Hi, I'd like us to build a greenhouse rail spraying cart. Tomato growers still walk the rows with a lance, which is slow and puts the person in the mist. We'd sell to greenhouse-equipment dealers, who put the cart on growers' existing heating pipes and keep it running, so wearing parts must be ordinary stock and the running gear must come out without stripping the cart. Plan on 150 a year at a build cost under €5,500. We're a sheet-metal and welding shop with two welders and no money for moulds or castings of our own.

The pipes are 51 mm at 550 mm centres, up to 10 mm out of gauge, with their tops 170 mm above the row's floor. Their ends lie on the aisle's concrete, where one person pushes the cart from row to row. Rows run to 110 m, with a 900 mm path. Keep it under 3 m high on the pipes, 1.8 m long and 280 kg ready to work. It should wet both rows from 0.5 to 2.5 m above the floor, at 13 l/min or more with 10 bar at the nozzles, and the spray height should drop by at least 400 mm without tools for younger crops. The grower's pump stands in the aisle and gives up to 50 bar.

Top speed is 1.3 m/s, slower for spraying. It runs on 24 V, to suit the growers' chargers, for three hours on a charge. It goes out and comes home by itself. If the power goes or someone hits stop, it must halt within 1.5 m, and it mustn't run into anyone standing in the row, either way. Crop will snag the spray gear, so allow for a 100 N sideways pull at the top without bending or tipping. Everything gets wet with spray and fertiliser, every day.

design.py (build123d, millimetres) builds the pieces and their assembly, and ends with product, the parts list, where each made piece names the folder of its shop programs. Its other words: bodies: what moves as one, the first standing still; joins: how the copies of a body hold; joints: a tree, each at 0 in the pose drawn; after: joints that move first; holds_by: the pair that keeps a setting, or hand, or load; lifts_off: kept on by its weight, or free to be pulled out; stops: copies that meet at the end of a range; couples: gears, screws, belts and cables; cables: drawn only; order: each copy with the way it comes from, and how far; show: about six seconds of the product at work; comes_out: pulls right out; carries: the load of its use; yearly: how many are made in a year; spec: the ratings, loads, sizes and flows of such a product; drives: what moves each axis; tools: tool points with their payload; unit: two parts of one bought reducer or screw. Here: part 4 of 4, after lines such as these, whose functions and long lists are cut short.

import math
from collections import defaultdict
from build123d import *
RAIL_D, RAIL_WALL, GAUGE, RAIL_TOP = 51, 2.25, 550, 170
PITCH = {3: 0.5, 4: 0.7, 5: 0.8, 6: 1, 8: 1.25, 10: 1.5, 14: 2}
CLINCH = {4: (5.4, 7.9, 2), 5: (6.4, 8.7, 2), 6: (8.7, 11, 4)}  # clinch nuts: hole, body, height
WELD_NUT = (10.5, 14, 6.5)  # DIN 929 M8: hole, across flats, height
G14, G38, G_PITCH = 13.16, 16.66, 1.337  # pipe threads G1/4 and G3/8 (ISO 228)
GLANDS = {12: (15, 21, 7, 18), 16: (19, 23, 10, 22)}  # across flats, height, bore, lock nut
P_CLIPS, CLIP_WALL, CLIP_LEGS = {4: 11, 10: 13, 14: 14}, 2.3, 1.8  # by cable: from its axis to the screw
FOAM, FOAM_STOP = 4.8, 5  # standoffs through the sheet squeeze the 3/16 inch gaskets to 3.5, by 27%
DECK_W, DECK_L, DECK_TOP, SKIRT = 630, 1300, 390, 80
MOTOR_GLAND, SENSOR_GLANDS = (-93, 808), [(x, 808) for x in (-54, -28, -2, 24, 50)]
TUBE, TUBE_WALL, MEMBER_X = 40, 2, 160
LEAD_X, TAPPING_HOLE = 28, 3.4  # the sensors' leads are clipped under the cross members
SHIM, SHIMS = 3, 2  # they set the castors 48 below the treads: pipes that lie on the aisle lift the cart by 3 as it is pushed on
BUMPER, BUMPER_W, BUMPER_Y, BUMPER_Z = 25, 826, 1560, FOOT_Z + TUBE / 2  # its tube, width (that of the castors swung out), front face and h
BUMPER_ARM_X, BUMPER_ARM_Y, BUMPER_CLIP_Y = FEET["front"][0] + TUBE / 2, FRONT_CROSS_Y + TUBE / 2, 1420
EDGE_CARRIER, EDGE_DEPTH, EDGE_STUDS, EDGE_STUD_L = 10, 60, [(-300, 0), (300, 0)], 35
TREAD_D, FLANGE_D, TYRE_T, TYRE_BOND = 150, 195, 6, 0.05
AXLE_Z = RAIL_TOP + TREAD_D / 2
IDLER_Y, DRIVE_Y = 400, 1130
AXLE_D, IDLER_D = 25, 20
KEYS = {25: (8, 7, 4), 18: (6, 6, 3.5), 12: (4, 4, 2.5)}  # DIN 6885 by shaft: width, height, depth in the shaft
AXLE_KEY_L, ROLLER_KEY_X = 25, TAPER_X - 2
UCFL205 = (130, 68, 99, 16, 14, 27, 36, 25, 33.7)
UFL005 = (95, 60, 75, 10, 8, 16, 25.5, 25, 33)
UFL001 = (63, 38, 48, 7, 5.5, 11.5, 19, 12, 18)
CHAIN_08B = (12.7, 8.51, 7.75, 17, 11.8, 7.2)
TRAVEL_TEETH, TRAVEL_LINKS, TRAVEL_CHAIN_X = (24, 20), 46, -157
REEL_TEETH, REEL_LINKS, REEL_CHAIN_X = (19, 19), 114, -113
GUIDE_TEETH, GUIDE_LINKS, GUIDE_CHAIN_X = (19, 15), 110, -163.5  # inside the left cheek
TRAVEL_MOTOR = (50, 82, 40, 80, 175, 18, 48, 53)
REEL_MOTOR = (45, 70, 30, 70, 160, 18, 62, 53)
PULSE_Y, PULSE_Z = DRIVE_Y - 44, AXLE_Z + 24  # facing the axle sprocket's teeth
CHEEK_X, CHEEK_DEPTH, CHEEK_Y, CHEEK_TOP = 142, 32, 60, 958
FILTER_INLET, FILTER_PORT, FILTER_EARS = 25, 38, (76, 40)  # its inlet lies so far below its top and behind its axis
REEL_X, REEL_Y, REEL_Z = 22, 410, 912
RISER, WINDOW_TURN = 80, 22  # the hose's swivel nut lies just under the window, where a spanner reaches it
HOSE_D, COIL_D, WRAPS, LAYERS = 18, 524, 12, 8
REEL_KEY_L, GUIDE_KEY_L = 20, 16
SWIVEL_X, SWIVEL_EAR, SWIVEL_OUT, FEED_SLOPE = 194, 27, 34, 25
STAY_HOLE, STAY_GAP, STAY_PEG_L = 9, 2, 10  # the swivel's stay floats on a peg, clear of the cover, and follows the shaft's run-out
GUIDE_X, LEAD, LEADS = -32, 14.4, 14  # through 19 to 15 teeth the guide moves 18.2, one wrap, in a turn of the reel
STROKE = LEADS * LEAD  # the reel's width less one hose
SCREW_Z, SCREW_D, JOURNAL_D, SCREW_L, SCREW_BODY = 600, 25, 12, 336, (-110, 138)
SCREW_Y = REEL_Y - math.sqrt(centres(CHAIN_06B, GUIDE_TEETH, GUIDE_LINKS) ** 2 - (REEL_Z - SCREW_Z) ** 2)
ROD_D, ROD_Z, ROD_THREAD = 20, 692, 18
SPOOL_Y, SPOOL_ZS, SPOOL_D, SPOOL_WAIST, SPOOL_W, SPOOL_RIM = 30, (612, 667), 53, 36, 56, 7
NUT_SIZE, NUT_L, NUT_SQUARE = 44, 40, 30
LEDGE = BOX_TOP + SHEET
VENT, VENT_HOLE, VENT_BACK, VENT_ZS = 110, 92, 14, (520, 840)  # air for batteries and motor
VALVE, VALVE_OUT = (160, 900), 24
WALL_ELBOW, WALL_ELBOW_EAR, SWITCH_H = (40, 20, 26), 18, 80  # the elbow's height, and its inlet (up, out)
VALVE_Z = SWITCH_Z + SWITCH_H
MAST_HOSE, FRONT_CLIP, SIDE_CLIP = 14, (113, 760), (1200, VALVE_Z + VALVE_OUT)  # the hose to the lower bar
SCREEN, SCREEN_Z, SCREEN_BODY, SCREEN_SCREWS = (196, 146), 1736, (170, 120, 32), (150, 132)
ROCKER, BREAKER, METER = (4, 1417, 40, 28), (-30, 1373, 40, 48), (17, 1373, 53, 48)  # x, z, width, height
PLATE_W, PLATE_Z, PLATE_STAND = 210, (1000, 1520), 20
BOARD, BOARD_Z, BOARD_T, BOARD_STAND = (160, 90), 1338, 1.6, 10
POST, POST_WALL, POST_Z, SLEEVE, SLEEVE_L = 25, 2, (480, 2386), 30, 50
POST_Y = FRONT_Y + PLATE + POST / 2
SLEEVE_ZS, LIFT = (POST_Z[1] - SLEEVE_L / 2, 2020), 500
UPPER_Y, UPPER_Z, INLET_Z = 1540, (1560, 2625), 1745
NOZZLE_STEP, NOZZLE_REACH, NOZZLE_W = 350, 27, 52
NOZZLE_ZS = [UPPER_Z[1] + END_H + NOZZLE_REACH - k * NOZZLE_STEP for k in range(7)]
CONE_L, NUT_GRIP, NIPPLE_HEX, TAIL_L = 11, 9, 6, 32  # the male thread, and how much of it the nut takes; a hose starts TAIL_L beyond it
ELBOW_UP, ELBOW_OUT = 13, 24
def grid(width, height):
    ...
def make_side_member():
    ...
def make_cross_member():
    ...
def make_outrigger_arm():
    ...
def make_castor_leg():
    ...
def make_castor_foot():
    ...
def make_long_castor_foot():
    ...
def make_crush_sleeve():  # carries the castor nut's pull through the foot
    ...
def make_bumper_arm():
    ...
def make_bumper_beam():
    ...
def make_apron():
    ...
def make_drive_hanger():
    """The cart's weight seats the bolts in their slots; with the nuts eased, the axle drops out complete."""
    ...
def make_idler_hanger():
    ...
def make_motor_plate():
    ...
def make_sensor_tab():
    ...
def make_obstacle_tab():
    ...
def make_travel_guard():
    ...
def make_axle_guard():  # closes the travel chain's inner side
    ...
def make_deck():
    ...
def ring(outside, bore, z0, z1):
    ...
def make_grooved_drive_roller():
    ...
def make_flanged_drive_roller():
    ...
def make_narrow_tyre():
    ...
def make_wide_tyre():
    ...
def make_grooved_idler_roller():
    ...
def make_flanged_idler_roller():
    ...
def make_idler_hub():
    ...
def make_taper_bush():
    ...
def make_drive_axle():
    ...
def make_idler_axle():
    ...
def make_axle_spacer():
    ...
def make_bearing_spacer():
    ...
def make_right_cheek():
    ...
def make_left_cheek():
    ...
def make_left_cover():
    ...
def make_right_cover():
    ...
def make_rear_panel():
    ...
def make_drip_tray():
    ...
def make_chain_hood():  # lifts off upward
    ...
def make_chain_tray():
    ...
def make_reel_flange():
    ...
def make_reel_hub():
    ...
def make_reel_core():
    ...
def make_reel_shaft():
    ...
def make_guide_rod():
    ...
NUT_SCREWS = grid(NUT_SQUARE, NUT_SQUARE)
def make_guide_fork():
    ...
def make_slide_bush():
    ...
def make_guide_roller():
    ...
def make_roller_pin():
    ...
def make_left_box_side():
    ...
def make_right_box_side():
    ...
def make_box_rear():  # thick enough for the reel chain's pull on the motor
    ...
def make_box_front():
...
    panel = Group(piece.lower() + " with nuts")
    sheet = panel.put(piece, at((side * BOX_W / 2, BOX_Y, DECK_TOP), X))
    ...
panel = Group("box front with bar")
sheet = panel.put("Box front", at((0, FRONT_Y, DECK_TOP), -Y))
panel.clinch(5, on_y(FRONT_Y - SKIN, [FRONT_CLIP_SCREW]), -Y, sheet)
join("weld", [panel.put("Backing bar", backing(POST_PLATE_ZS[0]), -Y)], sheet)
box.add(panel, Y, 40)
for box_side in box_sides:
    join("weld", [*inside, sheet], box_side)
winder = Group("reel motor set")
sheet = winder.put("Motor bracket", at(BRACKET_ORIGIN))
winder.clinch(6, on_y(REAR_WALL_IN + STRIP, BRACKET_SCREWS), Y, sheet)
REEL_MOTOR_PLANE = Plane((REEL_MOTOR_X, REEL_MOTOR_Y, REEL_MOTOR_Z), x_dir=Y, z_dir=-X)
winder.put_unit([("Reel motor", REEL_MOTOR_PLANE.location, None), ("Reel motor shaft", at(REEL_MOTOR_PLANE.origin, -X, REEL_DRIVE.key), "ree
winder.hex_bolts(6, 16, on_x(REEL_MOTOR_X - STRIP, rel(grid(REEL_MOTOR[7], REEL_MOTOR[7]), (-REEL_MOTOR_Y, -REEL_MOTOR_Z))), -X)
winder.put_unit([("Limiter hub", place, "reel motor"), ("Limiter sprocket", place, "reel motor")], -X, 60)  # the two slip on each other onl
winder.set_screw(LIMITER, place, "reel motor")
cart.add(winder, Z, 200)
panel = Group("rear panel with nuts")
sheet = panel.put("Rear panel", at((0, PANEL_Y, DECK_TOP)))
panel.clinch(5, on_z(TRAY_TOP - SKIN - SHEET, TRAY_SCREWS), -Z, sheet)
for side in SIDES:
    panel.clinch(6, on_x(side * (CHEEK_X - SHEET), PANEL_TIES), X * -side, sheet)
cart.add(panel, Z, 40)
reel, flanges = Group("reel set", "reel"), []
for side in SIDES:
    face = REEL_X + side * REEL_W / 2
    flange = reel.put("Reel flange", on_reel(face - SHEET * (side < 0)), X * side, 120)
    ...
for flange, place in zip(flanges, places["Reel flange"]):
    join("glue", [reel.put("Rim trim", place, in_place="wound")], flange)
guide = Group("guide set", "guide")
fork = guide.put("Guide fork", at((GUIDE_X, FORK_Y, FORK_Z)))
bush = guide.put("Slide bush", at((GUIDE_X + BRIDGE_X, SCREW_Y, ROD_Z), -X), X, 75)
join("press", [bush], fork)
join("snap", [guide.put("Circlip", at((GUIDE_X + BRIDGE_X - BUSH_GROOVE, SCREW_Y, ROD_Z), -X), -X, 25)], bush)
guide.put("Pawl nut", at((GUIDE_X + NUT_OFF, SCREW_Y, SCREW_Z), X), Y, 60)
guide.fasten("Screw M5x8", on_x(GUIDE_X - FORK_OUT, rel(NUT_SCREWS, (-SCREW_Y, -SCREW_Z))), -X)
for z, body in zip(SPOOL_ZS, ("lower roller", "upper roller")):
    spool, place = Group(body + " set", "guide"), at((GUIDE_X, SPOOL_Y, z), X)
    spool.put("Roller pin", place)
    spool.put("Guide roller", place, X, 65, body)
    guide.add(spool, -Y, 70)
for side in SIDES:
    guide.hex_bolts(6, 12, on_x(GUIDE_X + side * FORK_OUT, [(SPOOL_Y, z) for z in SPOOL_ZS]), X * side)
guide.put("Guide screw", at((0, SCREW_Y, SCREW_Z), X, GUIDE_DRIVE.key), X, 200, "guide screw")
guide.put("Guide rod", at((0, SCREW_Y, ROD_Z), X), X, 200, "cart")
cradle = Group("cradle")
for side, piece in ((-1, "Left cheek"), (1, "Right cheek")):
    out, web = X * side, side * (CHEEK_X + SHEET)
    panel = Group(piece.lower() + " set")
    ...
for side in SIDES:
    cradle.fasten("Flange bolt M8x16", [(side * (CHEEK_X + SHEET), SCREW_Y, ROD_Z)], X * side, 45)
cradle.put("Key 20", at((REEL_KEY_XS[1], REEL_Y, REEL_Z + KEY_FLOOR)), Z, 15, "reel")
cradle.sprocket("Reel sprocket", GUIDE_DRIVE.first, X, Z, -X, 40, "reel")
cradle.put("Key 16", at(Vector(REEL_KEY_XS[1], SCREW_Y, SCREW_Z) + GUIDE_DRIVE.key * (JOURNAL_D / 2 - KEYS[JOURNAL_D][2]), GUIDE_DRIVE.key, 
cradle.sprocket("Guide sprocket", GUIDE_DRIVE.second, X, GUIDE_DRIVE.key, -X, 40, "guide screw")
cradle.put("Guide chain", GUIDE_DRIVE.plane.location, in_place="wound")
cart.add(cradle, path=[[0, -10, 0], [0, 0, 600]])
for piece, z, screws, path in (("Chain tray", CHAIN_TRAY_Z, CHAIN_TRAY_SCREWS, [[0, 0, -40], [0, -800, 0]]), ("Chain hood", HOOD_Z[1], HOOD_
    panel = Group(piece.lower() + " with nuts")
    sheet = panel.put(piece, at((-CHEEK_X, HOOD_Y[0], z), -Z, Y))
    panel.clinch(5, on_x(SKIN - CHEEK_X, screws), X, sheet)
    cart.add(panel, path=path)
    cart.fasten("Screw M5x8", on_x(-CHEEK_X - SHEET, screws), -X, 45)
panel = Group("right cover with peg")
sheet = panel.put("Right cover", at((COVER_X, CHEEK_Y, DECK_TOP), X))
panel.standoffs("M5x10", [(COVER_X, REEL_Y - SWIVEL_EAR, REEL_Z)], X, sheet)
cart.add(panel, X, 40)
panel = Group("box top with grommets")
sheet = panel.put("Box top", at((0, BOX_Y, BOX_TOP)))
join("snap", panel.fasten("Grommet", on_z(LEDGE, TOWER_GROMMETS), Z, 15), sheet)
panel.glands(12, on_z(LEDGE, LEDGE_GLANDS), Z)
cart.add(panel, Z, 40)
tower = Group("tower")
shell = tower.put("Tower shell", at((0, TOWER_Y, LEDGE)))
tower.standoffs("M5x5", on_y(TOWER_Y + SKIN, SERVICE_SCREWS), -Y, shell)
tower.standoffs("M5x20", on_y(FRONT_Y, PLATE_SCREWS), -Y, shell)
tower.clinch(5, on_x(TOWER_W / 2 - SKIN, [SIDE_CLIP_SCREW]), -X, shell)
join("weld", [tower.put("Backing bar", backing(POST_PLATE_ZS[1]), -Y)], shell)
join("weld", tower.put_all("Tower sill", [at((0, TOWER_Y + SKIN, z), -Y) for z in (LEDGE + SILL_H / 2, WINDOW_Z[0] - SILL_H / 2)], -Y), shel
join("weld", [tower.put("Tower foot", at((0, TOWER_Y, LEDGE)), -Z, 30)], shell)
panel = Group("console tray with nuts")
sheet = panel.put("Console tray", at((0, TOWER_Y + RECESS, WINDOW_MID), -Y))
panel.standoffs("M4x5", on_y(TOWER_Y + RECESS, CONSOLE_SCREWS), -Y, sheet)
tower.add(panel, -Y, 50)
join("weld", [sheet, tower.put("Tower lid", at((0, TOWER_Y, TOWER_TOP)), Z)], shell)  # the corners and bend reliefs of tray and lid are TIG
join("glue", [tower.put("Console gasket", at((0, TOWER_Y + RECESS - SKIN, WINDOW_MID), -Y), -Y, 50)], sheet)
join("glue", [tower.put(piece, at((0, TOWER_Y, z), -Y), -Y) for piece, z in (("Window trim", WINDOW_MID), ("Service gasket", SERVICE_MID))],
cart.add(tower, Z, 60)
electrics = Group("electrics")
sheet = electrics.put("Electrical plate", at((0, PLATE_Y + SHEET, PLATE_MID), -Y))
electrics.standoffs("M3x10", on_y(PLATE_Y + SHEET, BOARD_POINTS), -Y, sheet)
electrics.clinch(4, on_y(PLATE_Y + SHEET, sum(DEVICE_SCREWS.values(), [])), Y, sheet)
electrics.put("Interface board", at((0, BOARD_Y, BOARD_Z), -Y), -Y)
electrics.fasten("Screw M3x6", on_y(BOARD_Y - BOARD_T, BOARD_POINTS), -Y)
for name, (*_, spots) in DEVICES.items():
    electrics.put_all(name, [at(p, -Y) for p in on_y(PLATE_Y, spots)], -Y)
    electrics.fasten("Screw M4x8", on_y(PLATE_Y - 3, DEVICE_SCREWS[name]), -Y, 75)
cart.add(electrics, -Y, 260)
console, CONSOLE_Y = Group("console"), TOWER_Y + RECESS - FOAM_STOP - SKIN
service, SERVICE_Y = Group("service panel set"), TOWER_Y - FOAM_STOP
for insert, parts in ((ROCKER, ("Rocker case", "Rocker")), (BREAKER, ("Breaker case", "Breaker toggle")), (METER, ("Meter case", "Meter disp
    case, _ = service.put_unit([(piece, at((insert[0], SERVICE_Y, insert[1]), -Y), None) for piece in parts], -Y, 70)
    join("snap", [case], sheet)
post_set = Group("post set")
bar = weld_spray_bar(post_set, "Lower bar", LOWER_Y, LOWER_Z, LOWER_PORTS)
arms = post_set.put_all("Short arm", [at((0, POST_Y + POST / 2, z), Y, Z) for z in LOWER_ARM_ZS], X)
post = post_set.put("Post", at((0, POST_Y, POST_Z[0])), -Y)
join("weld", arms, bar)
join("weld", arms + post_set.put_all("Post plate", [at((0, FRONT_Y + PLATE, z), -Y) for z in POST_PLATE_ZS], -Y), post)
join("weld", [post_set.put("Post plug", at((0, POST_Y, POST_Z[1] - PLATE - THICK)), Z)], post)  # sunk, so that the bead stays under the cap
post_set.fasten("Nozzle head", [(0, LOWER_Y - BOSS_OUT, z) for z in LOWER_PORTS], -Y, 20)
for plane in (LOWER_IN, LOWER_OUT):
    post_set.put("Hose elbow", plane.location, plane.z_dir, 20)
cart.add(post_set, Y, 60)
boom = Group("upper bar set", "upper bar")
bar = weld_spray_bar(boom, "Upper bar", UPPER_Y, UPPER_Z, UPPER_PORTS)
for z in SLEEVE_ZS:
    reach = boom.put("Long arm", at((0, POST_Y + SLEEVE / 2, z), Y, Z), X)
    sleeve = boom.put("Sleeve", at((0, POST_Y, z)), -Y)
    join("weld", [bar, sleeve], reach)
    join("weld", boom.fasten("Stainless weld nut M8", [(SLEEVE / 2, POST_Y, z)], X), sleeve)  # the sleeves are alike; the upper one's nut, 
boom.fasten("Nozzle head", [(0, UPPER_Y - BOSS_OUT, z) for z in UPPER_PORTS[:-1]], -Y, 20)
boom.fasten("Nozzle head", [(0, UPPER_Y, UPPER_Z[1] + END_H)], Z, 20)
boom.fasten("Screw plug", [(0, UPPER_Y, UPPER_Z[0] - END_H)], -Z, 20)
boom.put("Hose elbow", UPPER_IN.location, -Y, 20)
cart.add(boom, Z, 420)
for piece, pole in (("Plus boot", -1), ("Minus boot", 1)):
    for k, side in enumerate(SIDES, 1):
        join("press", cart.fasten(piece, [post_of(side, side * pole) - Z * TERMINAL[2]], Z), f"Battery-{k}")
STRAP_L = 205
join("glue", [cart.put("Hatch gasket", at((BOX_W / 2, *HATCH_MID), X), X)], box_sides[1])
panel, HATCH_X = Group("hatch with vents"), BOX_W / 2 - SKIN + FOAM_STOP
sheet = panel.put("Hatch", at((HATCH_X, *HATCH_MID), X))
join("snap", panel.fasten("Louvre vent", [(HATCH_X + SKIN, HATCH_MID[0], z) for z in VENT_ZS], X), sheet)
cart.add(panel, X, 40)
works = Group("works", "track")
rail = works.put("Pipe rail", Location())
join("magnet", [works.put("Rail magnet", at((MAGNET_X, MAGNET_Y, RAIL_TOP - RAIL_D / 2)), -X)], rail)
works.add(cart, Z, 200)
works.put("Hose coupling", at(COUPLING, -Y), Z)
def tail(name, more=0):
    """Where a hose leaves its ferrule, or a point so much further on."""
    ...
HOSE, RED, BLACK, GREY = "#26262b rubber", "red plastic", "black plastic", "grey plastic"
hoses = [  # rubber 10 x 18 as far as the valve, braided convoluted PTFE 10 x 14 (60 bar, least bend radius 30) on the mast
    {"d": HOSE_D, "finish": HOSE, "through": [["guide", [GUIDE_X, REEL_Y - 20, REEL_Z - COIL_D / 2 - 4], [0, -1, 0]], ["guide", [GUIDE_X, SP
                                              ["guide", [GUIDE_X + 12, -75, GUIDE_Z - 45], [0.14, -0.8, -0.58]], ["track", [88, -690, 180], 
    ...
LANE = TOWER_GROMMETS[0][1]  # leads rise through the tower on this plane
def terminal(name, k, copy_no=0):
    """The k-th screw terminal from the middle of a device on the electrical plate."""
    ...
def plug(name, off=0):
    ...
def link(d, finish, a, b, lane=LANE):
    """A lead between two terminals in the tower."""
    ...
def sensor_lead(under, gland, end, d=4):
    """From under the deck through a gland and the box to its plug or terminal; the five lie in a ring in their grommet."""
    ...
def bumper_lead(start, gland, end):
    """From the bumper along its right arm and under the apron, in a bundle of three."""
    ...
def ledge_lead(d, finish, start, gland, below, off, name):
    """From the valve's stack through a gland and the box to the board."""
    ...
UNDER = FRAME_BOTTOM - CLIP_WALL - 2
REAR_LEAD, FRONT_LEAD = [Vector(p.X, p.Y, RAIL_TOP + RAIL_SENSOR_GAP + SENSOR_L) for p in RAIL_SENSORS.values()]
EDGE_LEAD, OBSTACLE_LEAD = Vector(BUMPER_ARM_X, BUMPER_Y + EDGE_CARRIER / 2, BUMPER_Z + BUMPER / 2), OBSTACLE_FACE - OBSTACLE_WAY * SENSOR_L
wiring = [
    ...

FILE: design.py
    link(5, GREY, Vector(30, CONSOLE_Y + SCREEN_BODY[2], SCREEN_Z - 40), terminal("PLC", 2), LANE - 6),
    sensor_lead([(PULSE_X + SENSOR_L, PULSE_Y, PULSE_Z), (-LEAD_X, PULSE_Y, PULSE_Z), (-LEAD_X, PULSE_Y, UNDER), (-LEAD_X, 940, UNDER), (SENSOR_GLANDS[0][0], 880, UNDER)], 0, plug("pulse")),
    sensor_lead([REAR_LEAD, (REAR_LEAD.X, REAR_LEAD.Y, UNDER), (-LEAD_X, REAR_LEAD.Y, UNDER)], 1, plug("rear")),
    bumper_lead([OBSTACLE_LEAD, OBSTACLE_LEAD - OBSTACLE_WAY * 18, OBSTACLE_LEAD + Vector(80, -18, -18)], 2, terminal("PLC", 5)),
    bumper_lead([EDGE_LEAD, EDGE_LEAD + Z * 22, EDGE_LEAD + Vector(-12, -70, 22)], 3, plug("stop", 5)),
    bumper_lead([FRONT_LEAD, FRONT_LEAD + Z * 22, (BUMPER_ARM_X, FRONT_LEAD.Y - 20, FRONT_LEAD.Z + 10)], 4, plug("front")),
    ledge_lead(5, BLACK, (VALVE[0] - 14, VALVE[1] + 34, VALVE_Z + VALVE_BODY + 32), 0, 780, (4, 0), "valve"),
    ledge_lead(4, GREY, (VALVE[0] - 28, VALVE[1], LEDGE + 90), 1, 795, (-4, 0), "flow"),
]


def copies(piece, shape):
    return [place * shape for place in places[piece]]


if __name__ == "__main__":
    assembly = Compound(children=[
        *copies("Side member", make_side_member()),  # Side member
        *copies("Cross member", make_cross_member()),  # Cross member
        *copies("Outrigger arm", make_outrigger_arm()),  # Outrigger arm
        *copies("Castor leg", make_castor_leg()),  # Castor leg
        *copies("Castor foot", make_castor_foot()),  # Castor foot
        *copies("Long castor foot", make_long_castor_foot()),  # Long castor foot
        *copies("Crush sleeve", make_crush_sleeve()),  # Crush sleeve
        *copies("Bumper arm", make_bumper_arm()),  # Bumper arm
        *copies("Bumper beam", make_bumper_beam()),  # Bumper beam
        *copies("Apron", make_apron()),  # Apron
        *copies("Drive hanger", make_drive_hanger()),  # Drive hanger
        *copies("Idler hanger", make_idler_hanger()),  # Idler hanger
        *copies("Motor plate", make_motor_plate()),  # Motor plate
        *copies("Sensor tab", make_sensor_tab()),  # Sensor tab
        *copies("Obstacle tab", make_obstacle_tab()),  # Obstacle tab
        *copies("Travel guard", make_travel_guard()),  # Travel guard
        *copies("Axle guard", make_axle_guard()),  # Axle guard
        *copies("Deck", make_deck()),  # Deck
        *copies("Drive axle", make_drive_axle()),  # Drive axle
        *copies("Idler axle", make_idler_axle()),  # Idler axle
        *copies("Grooved drive roller", make_grooved_drive_roller()),  # Grooved drive roller
        *copies("Flanged drive roller", make_flanged_drive_roller()),  # Flanged drive roller
        *copies("Narrow tyre", make_narrow_tyre()),  # Narrow tyre
        *copies("Wide tyre", make_wide_tyre()),  # Wide tyre
        *copies("Grooved idler roller", make_grooved_idler_roller()),  # Grooved idler roller
        *copies("Flanged idler roller", make_flanged_idler_roller()),  # Flanged idler roller
        *copies("Grooved idler hub", make_idler_hub()),  # Grooved idler hub
        *copies("Flanged idler hub", make_idler_hub()),  # Flanged idler hub
        *copies("Taper bush", make_taper_bush()),  # Taper bush
        *copies("Axle spacer", make_axle_spacer()),  # Axle spacer
        *copies("Bearing spacer", make_bearing_spacer()),  # Bearing spacer
        *copies("Left cheek", make_left_cheek()),  # Left cheek
        *copies("Right cheek", make_right_cheek()),  # Right cheek
        *copies("Left cover", make_left_cover()),  # Left cover
        *copies("Right cover", make_right_cover()),  # Right cover
        *copies("Rear panel", make_rear_panel()),  # Rear panel
        *copies("Drip tray", make_drip_tray()),  # Drip tray
        *copies("Chain hood", make_chain_hood()),  # Chain hood
        *copies("Chain tray", make_chain_tray()),  # Chain tray
        *copies("Reel flange", make_reel_flange()),  # Reel flange
        *copies("Reel hub", make_reel_hub()),  # Reel hub
        *copies("Reel core", make_reel_core()),  # Reel core
        *copies("Reel shaft", make_reel_shaft()),  # Reel shaft
        *copies("Guide rod", make_guide_rod()),  # Guide rod
        *copies("Guide fork", make_guide_fork()),  # Guide fork
        *copies("Slide bush", make_slide_bush()),  # Slide bush
        *copies("Guide roller", make_guide_roller()),  # Guide roller
        *copies("Roller pin", make_roller_pin()),  # Roller pin
        *copies("Left box side", make_left_box_side()),  # Left box side
        *copies("Right box side", make_right_box_side()),  # Right box side
        *copies("Box rear", make_box_rear()),  # Box rear
        *copies("Box front", make_box_front()),  # Box front
        *copies("Battery tray", make_battery_tray()),  # Battery tray
        *copies("Tray packer", make_tray_packer()),  # Tray packer
        *copies("Backing bar", make_backing_bar()),  # Backing bar
        *copies("Valve foot", make_valve_foot()),  # Valve foot
        *copies("Box top", make_box_top()),  # Box top
        *copies("Hatch", make_hatch()),  # Hatch
        *copies("Hatch gasket", make_hatch_gasket()),  # Hatch gasket
        *copies("Battery clamp", make_battery_clamp()),  # Battery clamp
        *copies("Motor bracket", make_motor_bracket()),  # Motor bracket
        *copies("Tower shell", make_tower_shell()),  # Tower shell
        *copies("Tower foot", make_tower_foot()),  # Tower foot
        *copies("Tower sill", make_tower_sill()),  # Tower sill
        *copies("Console gasket", make_console_gasket()),  # Console gasket
        *copies("Service gasket", make_service_gasket()),  # Service gasket
        *copies("Tower lid", make_tower_lid()),  # Tower lid
        *copies("Console tray", make_console_tray()),  # Console tray
        *copies("Window trim", make_window_trim()),  # Window trim
        *copies("Control plate", make_control_plate()),  # Control plate
        *copies("Service panel", make_service_panel()),  # Service panel
        *copies("Electrical plate", make_electrical_plate()),  # Electrical plate
        *copies("Interface board", make_interface_board()),  # Interface board
        *copies("Post", make_post()),  # Post
        *copies("Post plate", make_post_plate()),  # Post plate
        *copies("Post plug", make_post_plug()),  # Post plug
        *copies("Post cap", make_post_cap()),  # Post cap
        *copies("Sleeve", make_sleeve()),  # Sleeve
        *copies("Long arm", make_long_arm()),  # Long arm
        *copies("Short arm", make_short_arm()),  # Short arm
        *copies("Upper bar", make_upper_bar()),  # Upper bar
        *copies("Lower bar", make_lower_bar()),  # Lower bar
        *copies("Bar end", make_bar_end()),  # Bar end
        *copies("Port boss", make_port_boss()),  # Port boss
        *copies("Pipe rail", make_pipe_rail()),  # Pipe rail
        *copies("Rail magnet", make_rail_magnet()),  # Rail magnet
        *copies("Limiter hub", make_limiter_hub()),  # Limiter hub
        *copies("Limiter sprocket", make_limiter_sprocket()),  # Limiter sprocket
        *copies("Guide screw", make_guide_screw()),  # Guide screw
        *copies("Pawl nut", make_pawl_nut()),  # Pawl nut
        *copies("Castor stem", make_castor_stem()),  # Castor stem
        *copies("Castor fork", make_castor_fork()),  # Castor fork
        *copies("Castor wheel", make_castor_wheel()),  # Castor wheel
        *copies("Hose coil", make_hose_coil()),  # Hose coil
        *copies("Hose tail", make_hose_tail()),  # Hose tail
        *copies("Double nipple", make_double_nipple()),  # Double nipple
        *copies("Wall elbow", make_wall_elbow()),  # Wall elbow
        *copies("Hose elbow", make_hose_elbow(ELBOW_UP)),  # Hose elbow
        *copies("Hose riser", make_hose_elbow(RISER)),  # Hose riser
        *copies("Hose coupling", make_hose_coupling()),  # Hose coupling
        *copies("Screw plug", make_screw_plug()),  # Screw plug
        *copies("Nozzle head", make_nozzle_head()),  # Nozzle head
        *copies("Swivel spindle", make_swivel_spindle()),  # Swivel spindle
        *copies("Swivel body", make_swivel_body()),  # Swivel body
        *copies("Filter", make_filter()),  # Filter
        *copies("Filter bowl", make_filter_bowl()),  # Filter bowl
        *copies("Flow switch", make_flow_switch()),  # Flow switch
        *copies("Valve body", make_valve_body()),  # Valve body
        *copies("Valve coil", make_valve_coil()),  # Valve coil
        *copies("Battery", make_battery()),  # Battery
        *copies("Plus boot", make_terminal_boot()),  # Plus boot
        *copies("Minus boot", make_terminal_boot()),  # Minus boot
        *copies("Louvre vent", make_louvre_vent()),  # Louvre vent
        *copies("Edge carrier", make_edge_carrier()),  # Edge carrier
        *copies("Edge rubber", make_edge_rubber()),  # Edge rubber
        *copies("Screen case", make_screen_case()),  # Screen case
        *copies("Screen glass", make_screen_glass()),  # Screen glass
        *copies("Button body", make_button_body()),  # Button body
        *copies("Button cap", make_button_cap()),  # Button cap
        *copies("Selector knob", make_selector_knob()),  # Selector knob
        *copies("Stop mushroom", make_stop_mushroom()),  # Stop mushroom
        *copies("Socket body", make_socket_body()),  # Socket body
        *copies("Socket lid", make_socket_lid()),  # Socket lid
        *copies("Rocker", make_rocker()),  # Rocker
        *copies("Grommet", make_grommet()),  # Grommet
        *copies("Tube plug", make_tube_plug(TUBE)),  # Tube plug
        *copies("Bumper plug", make_tube_plug(BUMPER)),  # Bumper plug
        *copies("Rim trim", make_rim_trim()),  # Rim trim
        *copies("Circlip", make_circlip()),  # Circlip
        *copies("Tapping screw", make_tapping_screw()),  # Tapping screw
        *copies("Gland M12", make_gland(12)),  # Gland M12
        *copies("Gland M16", make_gland(16)),  # Gland M16
        *copies("Gland nut M12", make_nut(12, GLANDS[12][3], 5)),  # Gland nut M12
        *copies("Gland nut M16", make_nut(16, GLANDS[16][3], 5)),  # Gland nut M16
        *copies("Lined clip 4", make_p_clip(4)),  # Lined clip 4
        *copies("Lined clip 10", make_p_clip(BUNDLE)),  # Lined clip 10
        *copies("Lined clip 14", make_p_clip(MAST_HOSE)),  # Lined clip 14
        *copies("Thumb screw", make_thumb_screw()),  # Thumb screw
        *copies("Axle bearing housing", make_bearing_housing(UCFL205)),  # Axle bearing housing
        *copies("Axle bearing ring", make_bearing_ring(UCFL205)),  # Axle bearing ring
        *copies("Reel bearing housing", make_bearing_housing(UFL005)),  # Reel bearing housing
        *copies("Reel bearing ring", make_bearing_ring(UFL005)),  # Reel bearing ring
        *copies("Guide bearing housing", make_bearing_housing(UFL001)),  # Guide bearing housing
        *copies("Guide bearing ring", make_bearing_ring(UFL001)),  # Guide bearing ring
        *copies("Idler bearing inner ring", make_idler_bearing_inner()),  # Idler bearing inner ring
        *copies("Idler bearing outer ring", make_idler_bearing_outer()),  # Idler bearing outer ring
        *copies("Axle sprocket", make_sprocket("Axle sprocket")),  # Axle sprocket
        *copies("Motor sprocket", make_sprocket("Motor sprocket")),  # Motor sprocket
        *copies("Reel sprocket", make_sprocket("Reel sprocket")),  # Reel sprocket
        *copies("Guide sprocket", make_sprocket("Guide sprocket")),  # Guide sprocket
        *copies("Travel chain", make_chain(TRAVEL_DRIVE)),  # Travel chain
        *copies("Reel chain", make_chain(REEL_DRIVE)),  # Reel chain
        *copies("Guide chain", make_chain(GUIDE_DRIVE)),  # Guide chain
        *copies("Travel motor", make_gear_motor(TRAVEL_MOTOR)),  # Travel motor
        *copies("Travel motor shaft", make_motor_shaft(TRAVEL_MOTOR)),  # Travel motor shaft
        *copies("Reel motor", make_gear_motor(REEL_MOTOR, encoder=True)),  # Reel motor
        *copies("Reel motor shaft", make_motor_shaft(REEL_MOTOR)),  # Reel motor shaft
        *copies("Minus block", make_device("Minus block")),  # Minus block
        *copies("Fuse block", make_device("Fuse block")),  # Fuse block
        *copies("Main fuse", make_device("Fuse block")),  # Main fuse
        *copies("Contactor", make_device("Contactor")),  # Contactor
        *copies("Motor driver", make_device("Motor driver")),  # Motor driver
        *copies("PLC", make_device("PLC")),  # PLC
        *copies("Pulse sensor", make_sensor(12)),  # Pulse sensor
        *copies("Rail sensor", make_sensor(18)),  # Rail sensor
        *copies("Magnet sensor", make_sensor(18)),  # Magnet sensor
        *copies("Obstacle sensor", make_sensor(18)),  # Obstacle sensor
        *copies("Selector body", make_button_body()),  # Selector body
        *copies("Stop body", make_button_body()),  # Stop body
        *copies("Rocker case", make_panel_insert(ROCKER, ROCKER_WINDOW)),  # Rocker case
        *copies("Breaker case", make_panel_insert(BREAKER, TOGGLE_WINDOW)),  # Breaker case
        *copies("Meter case", make_panel_insert(METER, DISPLAY_WINDOW)),  # Meter case
        *copies("Breaker toggle", make_toggle()),  # Breaker toggle
        *copies("Meter display", make_display()),  # Meter display
        *copies("Key 25", make_key(AXLE_D, AXLE_KEY_L)),  # Key 25
        *copies("Key 20", make_key(AXLE_D, REEL_KEY_L)),  # Key 20
        *copies("Key 16", make_key(JOURNAL_D, GUIDE_KEY_L)),  # Key 16
        *copies("Wide washer", ring(34, 11, 0, SHIM)),  # Wide washer
        *copies("Thick washer", ring(25, 10.5, 0, 4)),  # Thick washer
        *copies("Tie rod", make_rod(6, STRAP_L)),  # Tie rod
        *copies("Screw M3x6", make_button_screw(3, 6)),  # Screw M3x6
        *copies("Screw M4x8", make_button_screw(4, 8)),  # Screw M4x8
        *copies("Screw M4x10", make_button_screw(4, 10)),  # Screw M4x10
        *copies("Screw M5x8", make_button_screw(5, 8)),  # Screw M5x8
        *copies("Screw M5x12", make_button_screw(5, 12)),  # Screw M5x12
        *copies("Screw M6x8", make_button_screw(6, 8)),  # Screw M6x8
        *copies("Screw M6x10", make_button_screw(6, 10)),  # Screw M6x10
        *copies("Screw M6x12", make_button_screw(6, 12)),  # Screw M6x12
        *copies("Screw M6x16", make_button_screw(6, 16)),  # Screw M6x16
        *copies("Screw M8x16", make_button_screw(8, 16)),  # Screw M8x16
        *copies("Screw M8x20", make_button_screw(8, 20)),  # Screw M8x20
        *copies("Flange bolt M8x16", make_flange_bolt(8, 16)),  # Flange bolt M8x16
        *copies("Flange bolt M10x25", make_flange_bolt(10, 25)),  # Flange bolt M10x25
        *copies("Hex bolt M6x12", make_hex_bolt(6, 12)),  # Hex bolt M6x12
        *copies("Hex bolt M6x16", make_hex_bolt(6, 16)),  # Hex bolt M6x16
        *copies("Hex bolt M14x40", make_hex_bolt(14, 40)),  # Hex bolt M14x40
        *copies("Washer M6", ring(*WASHERS[6])),  # Washer M6
        *copies("Washer M14", ring(*WASHERS[14])),  # Washer M14
        *copies("Flange nut M8", make_flange_nut(8)),  # Flange nut M8
        *copies("Flange nut M10", make_flange_nut(10)),  # Flange nut M10
        *copies("Flange nut M14", make_flange_nut(14)),  # Flange nut M14
        *copies("Clinch nut M4", make_clinch_nut(4)),  # Clinch nut M4
        *copies("Clinch nut M5", make_clinch_nut(5)),  # Clinch nut M5
        *copies("Clinch nut M6", make_clinch_nut(6)),  # Clinch nut M6
        *copies("Set screw M5", make_set_screw(5, SET_SCREW_L[5])),  # Set screw M5
        *copies("Set screw M6", make_set_screw(6, SET_SCREW_L[6])),  # Set screw M6
        *copies("Standoff M3x10", make_standoff(3, BOARD_STAND)),  # Standoff M3x10
        *copies("Standoff M4x5", make_standoff(4, FOAM_STOP)),  # Standoff M4x5
        *copies("Standoff M5x5", make_standoff(5, FOAM_STOP)),  # Standoff M5x5
        *copies("Standoff M5x10", make_standoff(5, STAY_PEG_L)),  # Standoff M5x10
        *copies("Standoff M5x20", make_standoff(5, PLATE_STAND)),  # Standoff M5x20
        *copies("Standoff M5x32", make_standoff(5, CHEEK_DEPTH)),  # Standoff M5x32
        *copies("Lock nut M6", make_lock_nut()),  # Lock nut M6
        *copies("Weld nut M8", make_weld_nut()),  # Weld nut M8
        *copies("Stainless weld nut M8", make_weld_nut()),  # Stainless weld nut M8
        *copies("Sensor nut M12", make_nut(12, 17, 4)),  # Sensor nut M12
        *copies("Sensor nut M18", make_nut(18, 24, 4)),  # Sensor nut M18
        *copies("Ring nut M22", make_nut(22, 27, 6)),  # Ring nut M22
    ])


def made(material, finish, *names):
    return {name: {"folder": name.lower().replace(" ", "_"), "material": material, "finish": finish} for name in names}


def bought(what, material, finish, grams=None, threads=None, **more):
    return {"bought": what, "material": material, "finish": finish, **({"grams": grams} if grams else {}), **({"threads": threads} if threads else {}), **more}


def unit(what, parts):
    return {name: bought(what, *rest) for name, rest in parts.items()}


def hinge(name, moves, point, axis=X, on="cart", **more):
    return {"name": name, "type": "hinge", "on": on, "moves": moves, "at": list(point), "axis": list(axis), **more}


def flow(start, end, bore):
    return {"of": "water", "bar": 50, "in": list(start), "out": list(end), "bore": bore}


BLUE, SATIN, ZINC = "#1450a8 paint", "#232326 paint", "zinc steel"
S235, DC01, INOX, ACETAL = "mild steel S235", "steel DC01", "stainless steel 304", "acetal (POM)"
M22 = [axial(True, 22, 1.5, -1, -22)]

pieces = {
    **made(S235, SATIN, "Side member", "Cross member", "Outrigger arm", "Castor leg", "Castor foot", "Long castor foot", "Crush sleeve", "Bumper arm", "Bumper beam", "Apron", "Drive hanger", "Idler hanger", "Motor plate", "Sensor tab"),
    **made(DC01, BLUE, "Deck", "Left cheek", "Right cheek", "Left cover", "Right cover", "Rear panel", "Left box side", "Right box side", "Box front", "Battery tray", "Tray packer", "Box top", "Hatch",
           "Tower shell", "Tower foot", "Tower sill", "Tower lid", "Console tray", "Service panel"),
    **made(S235, BLUE, "Box rear", "Backing bar", "Valve foot"),
    **made(DC01, SATIN, "Travel guard", "Axle guard", "Chain hood", "Chain tray", "Guide fork"),
    **made(DC01, ZINC, "Battery clamp"),
    **made(S235, ZINC, "Motor bracket"),
    **made("steel C45", ZINC, "Drive axle", "Idler axle"),
    **made(ACETAL, "white plastic", "Guide roller"),
    **made(ACETAL, "grey plastic", "Slide bush"),
    **made(INOX, "stainless steel", "Axle spacer", "Bearing spacer", "Drip tray", "Reel hub", "Reel core", "Reel shaft", "Roller pin", "Control plate"),
    **made(INOX, "#565c64 steel", "Reel flange", "Guide rod"),
    **made(INOX, SATIN, "Post", "Post plate", "Post plug", "Post cap", "Sleeve", "Long arm", "Short arm", "Upper bar", "Lower bar", "Bar end", "Port boss"),
    **made("rubber EPDM", "black rubber", "Window trim"),
    **made("foam", "black rubber", "Console gasket", "Service gasket", "Hatch gasket"),  # closed-cell EPDM, adhesive on one face
    **made("galvanised steel DX51D", ZINC, "Electrical plate"),
    **made("FR4", "green plastic", "Interface board"),
    **made(S235, SATIN, "Obstacle tab"),

    "Pipe rail": bought("greenhouse pipe rail, 51 mm pipes at 550 mm centres, 2.8 m on its supports", "steel", "#d8cfba paint", 19000),
    "Rail magnet": bought("marker magnet for 51 mm pipe rail, ferrite in a plastic case", "ferrite", "yellow plastic", 130),
    **{name: row for kind, flanges, tyre in (("Grooved", "two flanges", "Narrow tyre"), ("Flanged", "one flange", "Wide tyre")) for name, row in {
        **unit(f"pipe-rail drive roller 150 for 51 mm pipe, {flanges}, cast aluminium with a bonded polyurethane tread, for taper bush 1610", {
            f"{kind} drive roller": ("aluminium", SATIN), tyre: ("TPU", "#30302e rubber")}),
        **unit(f"pipe-rail idler roller 150 for 51 mm pipe, {flanges}, nylon moulded round a steel hub with two seats for 6204", {
            f"{kind} idler roller": ("PA6", BLACK), f"{kind} idler hub": ("steel", ZINC)})}.items()},
    "Taper bush": bought("taper clamping bush 1610, bore 25, keyway 8, with its two grub screws", "cast iron", "blackened steel"),

    **unit("worm gear motor 24 V 350 W, 3000 rpm, gearbox 15:1, size 040, with spring brake 1 N m 24 V and hand release", {
        "Travel motor": ("aluminium", "#8d9399 paint", 7100, motor_threads(TRAVEL_MOTOR)), "Travel motor shaft": ("steel", "steel", 350)}),
    **unit("hypoid gear motor 24 V 200 W, 3000 rpm, gearbox 25:1, with spring brake 1 N m 24 V and encoder", {
        "Reel motor": ("aluminium", "#8d9399 paint", 4800, motor_threads(REEL_MOTOR)), "Reel motor shaft": ("steel", "steel", 350)}),
    **unit("friction torque limiter 10 to 30 N m, set to 22, with sprocket 06B-1, 19 teeth, bore 18, keyway 6", {"Limiter hub": ("steel", "blackened steel", None, set_screw_thread(LIMITER)), "Limiter sprocket": ("steel C45", "steel")}),
    **unit(f"self-reversing lead screw {SCREW_D} x {LEAD}, stroke {STROKE:g}, with pawl nut", {
        "Guide screw": ("stainless steel", "#4a4a4e steel"),
        "Pawl nut": ("bronze", "#3a3630 steel", None, [thread(False, 5, 0.8, (x, y, -NUT_L / 2), (x, y, 10 - NUT_L / 2)) for x, y in NUT_SCREWS])}),
    **{name: bought(f"sprocket {'08B' if row[0] == CHAIN_08B else '06B'}-1, {row[1]} teeth, bore {row[2]}, keyway {KEYS[row[2]][0]}, faced to {row[4]} long", "steel C45", "blackened steel", None, set_screw_thread(row)) for name, row in SPROCKETS.items()},
    "Travel chain": bought(f"roller chain 08B-1, simplex, {TRAVEL_LINKS} pitches", "steel", "grey steel", 430),
    "Reel chain": bought(f"roller chain 06B-1, simplex, {REEL_LINKS} pitches", "steel", "blackened steel", 440),
    "Guide chain": bought(f"roller chain 06B-1, simplex, {GUIDE_LINKS} pitches", "steel", "blackened steel", 430),
    **unit("sealed two-bolt flange bearing UCFL205 with grub screws, bore 25", {"Axle bearing housing": ("cast iron", "green paint", 535), "Axle bearing ring": ("bearing steel 100Cr6", "bright steel", 86)}),
    **unit("sealed two-bolt flange bearing UFL005 with grub screws, bore 25", {"Reel bearing housing": ("zinc", SATIN, 190), "Reel bearing ring": ("bearing steel 100Cr6", "bright steel", 60)}),
    **unit("sealed two-bolt flange bearing UFL001 with grub screws, bore 12", {"Guide bearing housing": ("zinc", SATIN, 55), "Guide bearing ring": ("bearing steel 100Cr6", "bright steel", 18)}),
    **unit("sealed ball bearing 6204-2RS, 20 x 47 x 14", {f"Idler bearing {part} ring": ("bearing steel 100Cr6", "bright steel") for part in ("inner", "outer")}),
    **unit("low machine castor, swivel, stem M10, 50 x 28 nylon, 100 kg", {"Castor stem": (ZINC, SATIN, None, [axial(True, 10, 1.5, 2, CASTOR_STEM)]), "Castor fork": (ZINC, SATIN), "Castor wheel": ("PA6", "#77776f plastic")}),

    "Hose coil": bought("spray hose 10 x 18, 60 bar, 130 m, wound", "rubber", HOSE, 27000, flexible=True),  # the drum takes all of it in ten layers; eight are drawn
    "Hose coupling": bought("quick coupling for hose 10 mm, 60 bar", "brass", "brass"),
    "Hose tail": bought("crimped hose end with swivel nut G3/8 and 60 degree cone, hose 10 mm, 100 bar", "brass", "brass", None, [axial(False, G38, G_PITCH, -NUT_GRIP, 0)]),
    "Double nipple": bought("double nipple G3/8 with 60 degree cone, 100 bar", "brass", "brass", None, [axial(True, G38, G_PITCH, 0, -CONE_L), axial(True, G38, G_PITCH, NIPPLE_HEX, NIPPLE_L)]),
    "Hose elbow": bought("elbow adaptor, male G1/4 to male G3/8 with 60 degree cone, 100 bar", "brass", "brass", None, elbow_threads(ELBOW_UP)),
    "Hose riser": bought(f"hose reel riser, {RISER} long, male G1/4 to male G3/8 with 60 degree cone, 100 bar", "brass", "brass", None, elbow_threads(RISER)),
    "Wall elbow": bought("wall-plate elbow, male G3/8 with 60 degree cone to female G3/8, 100 bar", "brass", "brass", None, [
        axial(False, G38, G_PITCH, WALL_ELBOW[0], WALL_ELBOW[0] - 12), thread(True, G38, G_PITCH, (0, CONE_L - WALL_ELBOW[2], WALL_ELBOW[1]), (0, -WALL_ELBOW[2], WALL_ELBOW[1]))]),
    "Screw plug": bought("screw plug G1/4, brass", "brass", "brass", None, [axial(True, G14, G_PITCH, 0, -10)]),
    "Nozzle head": bought("twin spray nozzle head G1/4 with anti-drip check valve (opens at 0.7 bar), 50 bar, two 80 degree flat-fan tips of 1.08 l/min at 10 bar", "brass", "brass", None, [axial(True, G14, G_PITCH, 0, -9)]),
    **unit("banjo swivel joint G3/8, outlet with 60 degree cone, 60 bar, FKM seals", {
        "Swivel body": ("brass", "brass", None, [thread(True, G38, G_PITCH, *[SWIVEL_OUTLET.from_local_coords((0, 0, z)) for z in (SWIVEL_OUT - CONE_L, SWIVEL_OUT)])]),
        "Swivel spindle": ("stainless steel", "stainless steel", None, [axial(True, G38, G_PITCH, 0, -11)])}),
    **unit("line filter G3/8, 50 bar, 80 mesh, with wall plate, screw-off bowl and flushing valve", {
        "Filter": ("brass", "brass", 600, [axial(False, G38, G_PITCH, 0, -13), thread(False, G38, G_PITCH, (0, -FILTER_PORT, -FILTER_INLET), (0, 13 - FILTER_PORT, -FILTER_INLET)),
                                           axial(False, *BOWL_THREAD[:2], -FILTER_HEAD, BOWL_THREAD[2] - FILTER_HEAD)]),
        "Filter bowl": ("brass", "brass", 800, [axial(True, *BOWL_THREAD[:2], 0, BOWL_THREAD[2])])}),
    "Flow switch": bought("piston flow switch G3/8, 2.6 l/min, 100 bar, reed contact 24 V", "brass", "brass", 350, [axial(True, G38, G_PITCH, 0, -10), axial(True, G38, G_PITCH, SWITCH_H, SWITCH_H + 10)]),
    **unit("solenoid valve 2/2, G3/8, 50 bar, 24 V 19 W, closed at rest", {
        "Valve body": ("brass", "brass", 420, [axial(False, G38, G_PITCH, 0, 13), thread(False, G38, G_PITCH, (0, VALVE_OUT - 2, VALVE_OUT), (0, VALVE_OUT - 16, VALVE_OUT)),
                                               axial(True, 8, 1.25, VALVE_BODY + COIL_H - 4, VALVE_BODY + COIL_H + 8)]),
        "Valve coil": ("PBT", BLACK, 220)}),

    "Battery": bought("sealed lead-acid battery 12 V 65 Ah", "ABS", "#2c2e33 plastic", 20500),
    **{f"{pole} boot": bought(f"insulating push-on boot for a battery terminal, {colour}", "rubber", f"{colour} rubber", flexible=True) for pole, colour in (("Plus", "red"), ("Minus", "black"))},
    "Louvre vent": bought(f"snap-in louvre vent with filter mat, cut-out {VENT_HOLE} x {VENT_HOLE}, IP54", "ABS", BLACK),
    **unit(f"safety edge {BUMPER} x {EDGE_DEPTH}, {BUMPER_W} long, 40 of give, 1 NC, 24 V, on a carrier with two studs M6", {
        "Edge carrier": ("aluminium", "aluminium", 310, [thread(True, 6, 1, (x, y, 0), (x, y, -EDGE_STUD_L)) for x, y in EDGE_STUDS]), "Edge rubber": ("rubber EPDM", "black rubber")}),
    "Minus block": bought("minus terminal block 60 A, 7 ways", "PA6", "blue plastic", 90),
    "Main fuse": bought("covered fuse holder with 50 A strip fuse, 32 V", "PA6", BLACK, 70),
    "Fuse block": bought("covered fuse block, 2 ways, with blade fuses 25 A and 5 A, 32 V", "PA6", BLACK, 50),
    "Contactor": bought("DC contactor 80 A, coil 24 V 4 W", "PBT", "#d5d5d0 plastic", 380),
    "Motor driver": bought("four-quadrant DC motor driver 24 V 30 A, speed or current control, with an enable input and a brake output", "aluminium", "black anodised aluminium", 320),
    "PLC": bought("PLC 24 V 4 W, 14 inputs with two counters, 10 outputs, 2 analogue outputs", "ABS", "#c9c9c2 plastic", 420),
    "Pulse sensor": bought("gear-tooth speed sensor M12 x 1, gap 3 mm, 24 V", "brass", "chrome", 30, [axial(True, 12, 1, 2, SENSOR_L - 8)]),
    "Rail sensor": bought("inductive sensor M18 x 1, 12 mm, 24 V", "PBT", BLACK, 40, [axial(True, 18, 1, 2, SENSOR_L - 8)]),
    "Magnet sensor": bought("magnetic field sensor M18 x 1, 70 mm, 24 V", "brass", "chrome", 60, [axial(True, 18, 1, 2, SENSOR_L - 8)]),
    "Obstacle sensor": bought("ultrasonic sensor M18 x 1, 3 m, cone of 12 degrees, 24 V", "brass", "chrome", 60, [axial(True, 18, 1, 2, SENSOR_L - 8)]),
    **unit("touch screen 7 inch, 24 V 5 W, IP65 front", {"Screen case": ("ABS", "#1c1d1f plastic", 560, [thread(False, 3, 0.5, (x, y, 0), (x, y, 5)) for x, y in grid(*SCREEN_SCREWS)]), "Screen glass": ("glass", "#464c4e plastic", 50)}),
    **unit("push button 22 mm, momentary, flush, 1 NO, 24 V", {"Button body": ("PA6", "#3a3d3c plastic", 25, M22), "Button cap": ("PC", "#12703f plastic")}),
    **unit("selector switch 22 mm, 3 positions, maintained, 2 NO, 24 V", {"Selector body": ("PA6", BLACK, 25, M22), "Selector knob": ("PA6", BLACK)}),
    **unit("emergency stop button 22 mm, 40 mm head, twist release, 1 NC, 24 V", {"Stop body": ("PA6", BLACK, 25, M22), "Stop mushroom": ("PA6", "#c02630 plastic")}),
    **unit("charging socket 24 V 32 A, 2 poles, with sprung lid, IP44", {"Socket body": ("PA6", "#c4c8c8 plastic"), "Socket lid": ("PA6", "#2a66d8 plastic")}),
    **unit("snap-in rocker switch 24 V 10 A", {"Rocker case": ("PA6", BLACK), "Rocker": ("PC", "#c02630 plastic")}),
    **unit("snap-in circuit breaker 32 V 50 A", {"Breaker case": ("PA6", "#d9dde4 plastic"), "Breaker toggle": ("PA6", "#7c8088 plastic")}),
    **unit("snap-in battery meter 24 V", {"Meter case": ("ABS", BLACK, 45), "Meter display": ("PC", "#2d3230 plastic")}),
    "Grommet": bought("push-in membrane grommet, hole 25, bore 19, panel 2 mm", "rubber", "black rubber", 3, flexible=True),  # drawn without the membrane that the leads pierce
    "Rim trim": bought("rubber edge trim 5 x 9 for 2 mm sheet, 2.14 m", "rubber", "black rubber", flexible=True),
    **{f"Gland M{d}": bought(f"cable gland M{d} x 1.5, cable to {row[2]} mm, nylon, IP68", "PA6", BLACK, None, [axial(True, d, 1.5, 0, -7)]) for d, row in GLANDS.items()},
    **{f"Gland nut M{d}": bought(f"gland lock nut M{d} x 1.5, nylon", "PA6", BLACK, None, [axial(False, d, 1.5, 0, 5)]) for d in GLANDS},
    **{f"Lined clip {d}": bought(f"rubber-lined steel cable clip for {d} mm, hole 5.3", ZINC, BLACK, 3 + d / 3) for d in P_CLIPS},  # band and liner as one

    **{f"Screw {size}": {"bought": f"ISO7380 {size}", "finish": "stainless steel"} for size in ("M3x6", "M4x8", "M4x10", "M5x8", "M5x12", "M6x8", "M6x10", "M6x12", "M6x16", "M8x16", "M8x20")},
    **{f"Hex bolt {size}": {"bought": f"ISO4017 {size}"} for size in ("M6x12", "M6x16", "M14x40")},
    **{f"Flange bolt M{d}x{n}": bought(f"hex flange bolt M{d} x {n}, class 8.8, zinc plated, DIN 6921", "steel", ZINC, None, [axial(True, d, PITCH[d], -max(n - 2 * d - 6, 1), -n)]) for d, n in ((8, 16), (10, 25))},
    **{f"Flange nut M{d}": bought(f"serrated flange nut M{d}, class 8, zinc plated, DIN 6923", "steel", ZINC, None, [axial(False, d, PITCH[d], 0, FLANGED[d][2])]) for d in FLANGED},
    **{f"Clinch nut M{d}": {"bought": f"CLINCH M{d}"} for d in CLINCH},
    **{f"Standoff {size}": {"bought": f"STANDOFF {size}"} for size in ("M3x10", "M4x5", "M5x5", "M5x10", "M5x20", "M5x32")},
    **{f"Set screw M{d}": {"bought": f"ISO4026 M{d}x{n}"} for d, n in SET_SCREW_L.items()},
    **{f"Key {n}": bought(f"parallel key DIN6885 A {KEYS[d][0]} x {KEYS[d][1]} x {n}, steel C45", "steel C45", "steel") for d, n in ((AXLE_D, AXLE_KEY_L), (AXLE_D, REEL_KEY_L), (JOURNAL_D, GUIDE_KEY_L))},
    "Circlip": bought("shaft circlip DIN 471 25 x 1.2, groove 23.9 x 1.3", "spring steel", "blackened steel"),
    "Tapping screw": {"bought": "TAPPING 4.2x9.5"},
    **{f"Washer M{d}": {"bought": f"ISO7089 M{d}"} for d in WASHERS},
    "Wide washer": bought("washer DIN 440 11 x 34 x 3", "steel", ZINC),
    "Thick washer": bought("washer DIN 7349 10.5 x 25 x 4", "steel", ZINC),
    "Tie rod": {"bought": f"ROD M6x{STRAP_L}"},
    "Lock nut M6": {"bought": "ISO7040 M6"},
    "Weld nut M8": bought("hexagon weld nut M8, DIN 929, unplated", S235, BLUE, None, [axial(False, 8, 1.25, -0.9, WELD_NUT[2])]),
    "Stainless weld nut M8": bought("hexagon weld nut M8, DIN 929, stainless", INOX, SATIN, None, [axial(False, 8, 1.25, -0.9, WELD_NUT[2])]),
    **{f"Sensor nut M{d}": bought(f"sensor lock nut M{d} x 1", "brass", "chrome", None, [axial(False, d, 1, 0, 4)]) for d in (12, 18)},
    "Ring nut M22": bought("ring nut M22 x 1.5", "PA6", BLACK, None, [axial(False, 22, 1.5, 0, 6)]),
    **{name: bought(f"tube plug for square tube {size} x 2", "LDPE", BLACK) for name, size in (("Tube plug", TUBE), ("Bumper plug", BUMPER))},  # their ribs are drawn as they lie squeezed in the tube
    "Thumb screw": bought(f"knurled thumb screw M8 x {THUMB_L}, stainless", "stainless steel", BLACK, None, [axial(True, 8, 1.25, 0, -THUMB_L)]),
}

ROLLING = -math.degrees(2 / TREAD_D)  # degrees a mm of travel
LEAD_OUT = -720  # degrees of the reel: the hose leaves from below, so the reel turns backward to pay out
GUIDE_FEED = -LEAD / 360  # mm a degree of the screw on this stroke; the pawl changes groove at each end
product = {
    "name": "Greenhouse pipe-rail spraying cart",
    "yearly": 150,
    "pieces": pieces,
    "bodies": dict(bodies),
    "joins": joins,
    "joints": [
        {"name": "travel", "type": "slide", "on": "track", "moves": "cart", "at": [0, DECK_L / 2, RAIL_TOP], "axis": [0, 1, 0], "range": [-400, 700], "lifts_off": True},  # the hose allows 130 m; the rail is cut short
        hinge("drive axle", "drive axle", (0, DRIVE_Y, AXLE_Z)),
        hinge("travel motor", "travel motor", TRAVEL_MOTOR_PLANE.origin),
        hinge("left idler", "left idler", (-GAUGE / 2, IDLER_Y, AXLE_Z)),
        hinge("right idler", "right idler", (GAUGE / 2, IDLER_Y, AXLE_Z)),
        hinge("reel", "reel", (REEL_X, REEL_Y, REEL_Z)),
        hinge("reel motor", "reel motor", REEL_MOTOR_PLANE.origin),
        hinge("guide screw", "guide screw", (REEL_X, SCREW_Y, SCREW_Z)),
        {"name": "guide", "type": "slide", "on": "cart", "moves": "guide", "at": [GUIDE_X, SCREW_Y, ROD_Z], "axis": [1, 0, 0], "range": [REEL_X - STROKE / 2 - GUIDE_X, REEL_X + STROKE / 2 - GUIDE_X]},
        *[hinge(name, name, (GUIDE_X, SPOOL_Y, z), on="guide") for name, z in zip(("lower roller", "upper roller"), SPOOL_ZS)],
        {"name": "clamp", "type": "screw", "on": "upper bar", "moves": "clamp", "at": [SLEEVE / 2, POST_Y, SLEEVE_ZS[1]], "axis": [1, 0, 0], "pitch": 1.25, "range": [0, 2880], "comes_out": True},
        {"name": "bar height", "type": "slide", "on": "cart", "moves": "upper bar", "at": [0, POST_Y, SLEEVE_ZS[1]], "axis": [0, 0, 1], "range": [-LIFT, 0], "after": {"clamp": 180}, "holds_by": ["Thumb screw-1", "Post-1"]},
        *[hinge(name + " swivel", name + " fork", plane.origin, Z) for name, plane in CASTORS.items()],
        *[hinge(name + " castor", name + " wheel", plane.from_local_coords(CASTOR_AXLE), plane.y_dir, name + " fork") for name, plane in CASTORS.items()],
    ],
    "stops": [{"joint": "bar height", "at": 0, "between": ["Sleeve-1", "Post cap-1"]}, {"joint": "bar height", "at": -LIFT, "between": ["Sleeve-2", "Post plate-2"]}],
    "couples": [
        *[{"follows": joint, "drive": "travel", "ratio": ROLLING, "between": [tread, "Pipe rail-1"], "friction": True}
          for joint, tread in (("drive axle", "Wide tyre-1"), ("left idler", "Grooved idler roller-1"), ("right idler", "Flanged idler roller-1"))],
        {"follows": "travel motor", "drive": "drive axle", "between": ["Motor sprocket-1", "Axle sprocket-1"], "belt": "Travel chain-1"},
        {"follows": "reel motor", "drive": "reel", "between": ["Limiter sprocket-1", "Reel sprocket-1"], "belt": "Reel chain-1"},
        {"follows": "guide screw", "drive": "reel", "between": ["Guide sprocket-1", "Reel sprocket-2"], "belt": "Guide chain-1"},
        {"follows": "guide", "drive": "guide screw", "ratio": GUIDE_FEED, "between": ["Pawl nut-1", "Guide screw-1"], "unit": True},
    ],
    "drives": [
        {"joint": "travel", "by": ["Travel motor-1", "Travel motor shaft-1"], "rated": 200, "peak": 330, "speed": 1300, "brake": True},  # 1.11 N m x 15 x 1.2 at 76%, on a radius of 75; the peak is the driver's 30 A
        {"joint": "reel", "by": ["Reel motor-1", "Reel motor shaft-1"], "rated": 13.5, "peak": 19, "speed": 720, "brake": True},  # 0.64 N m x 25 at 85%; the peak is the driver's 15 A
    ],
    "tools": [{"on": "Nozzle head-7", "at": [0, UPPER_Y, NOZZLE_ZS[0]], "payload_kg": 0.4}],  # the liquid in the upper bar
    "cables": hoses + wiring,
    "order": works.steps,
    "show": [
        {"move": {"clamp": 180}, "seconds": 0.2},
        {"move": {"bar height": -300}, "seconds": 0.6},
        {"move": {"bar height": 0}, "seconds": 0.6},
        {"move": {"clamp": 0}, "seconds": 0.2},
        {"move": {"reel": LEAD_OUT}, "seconds": 1.3},
        *[{"move": {"travel": y, "reel": LEAD_OUT - math.degrees(2 * y / (COIL_D - HOSE_D))}, "seconds": seconds} for y, seconds in ((700, 1.4), (-300, 1.8))],
        {"move": {"reel": 0}, "seconds": 1.2},
    ],
    "carries": [{"on": ["Reel core-1"], "newtons": 110}],  # the liquid in the hose
    "spec": {
        "grams": 258000,
        "volts": 24,
        "loads": [{"in": name, "bar": 50} for name in ("Reel shaft-1", "Lower bar-1", "Upper bar-1")],
        "flows": [  # between the hoses: reel shaft, lower bar, upper bar
            flow(tail("reel", -3), tail("swivel", -3), 6),
            flow(tail("lower in", -3), tail("lower out", -3), 6),
            flow(tail("upper in", -3), (NOZZLE_W / 2 - 5, UPPER_Y, NOZZLE_ZS[0]), 4),
        ],
    },
}
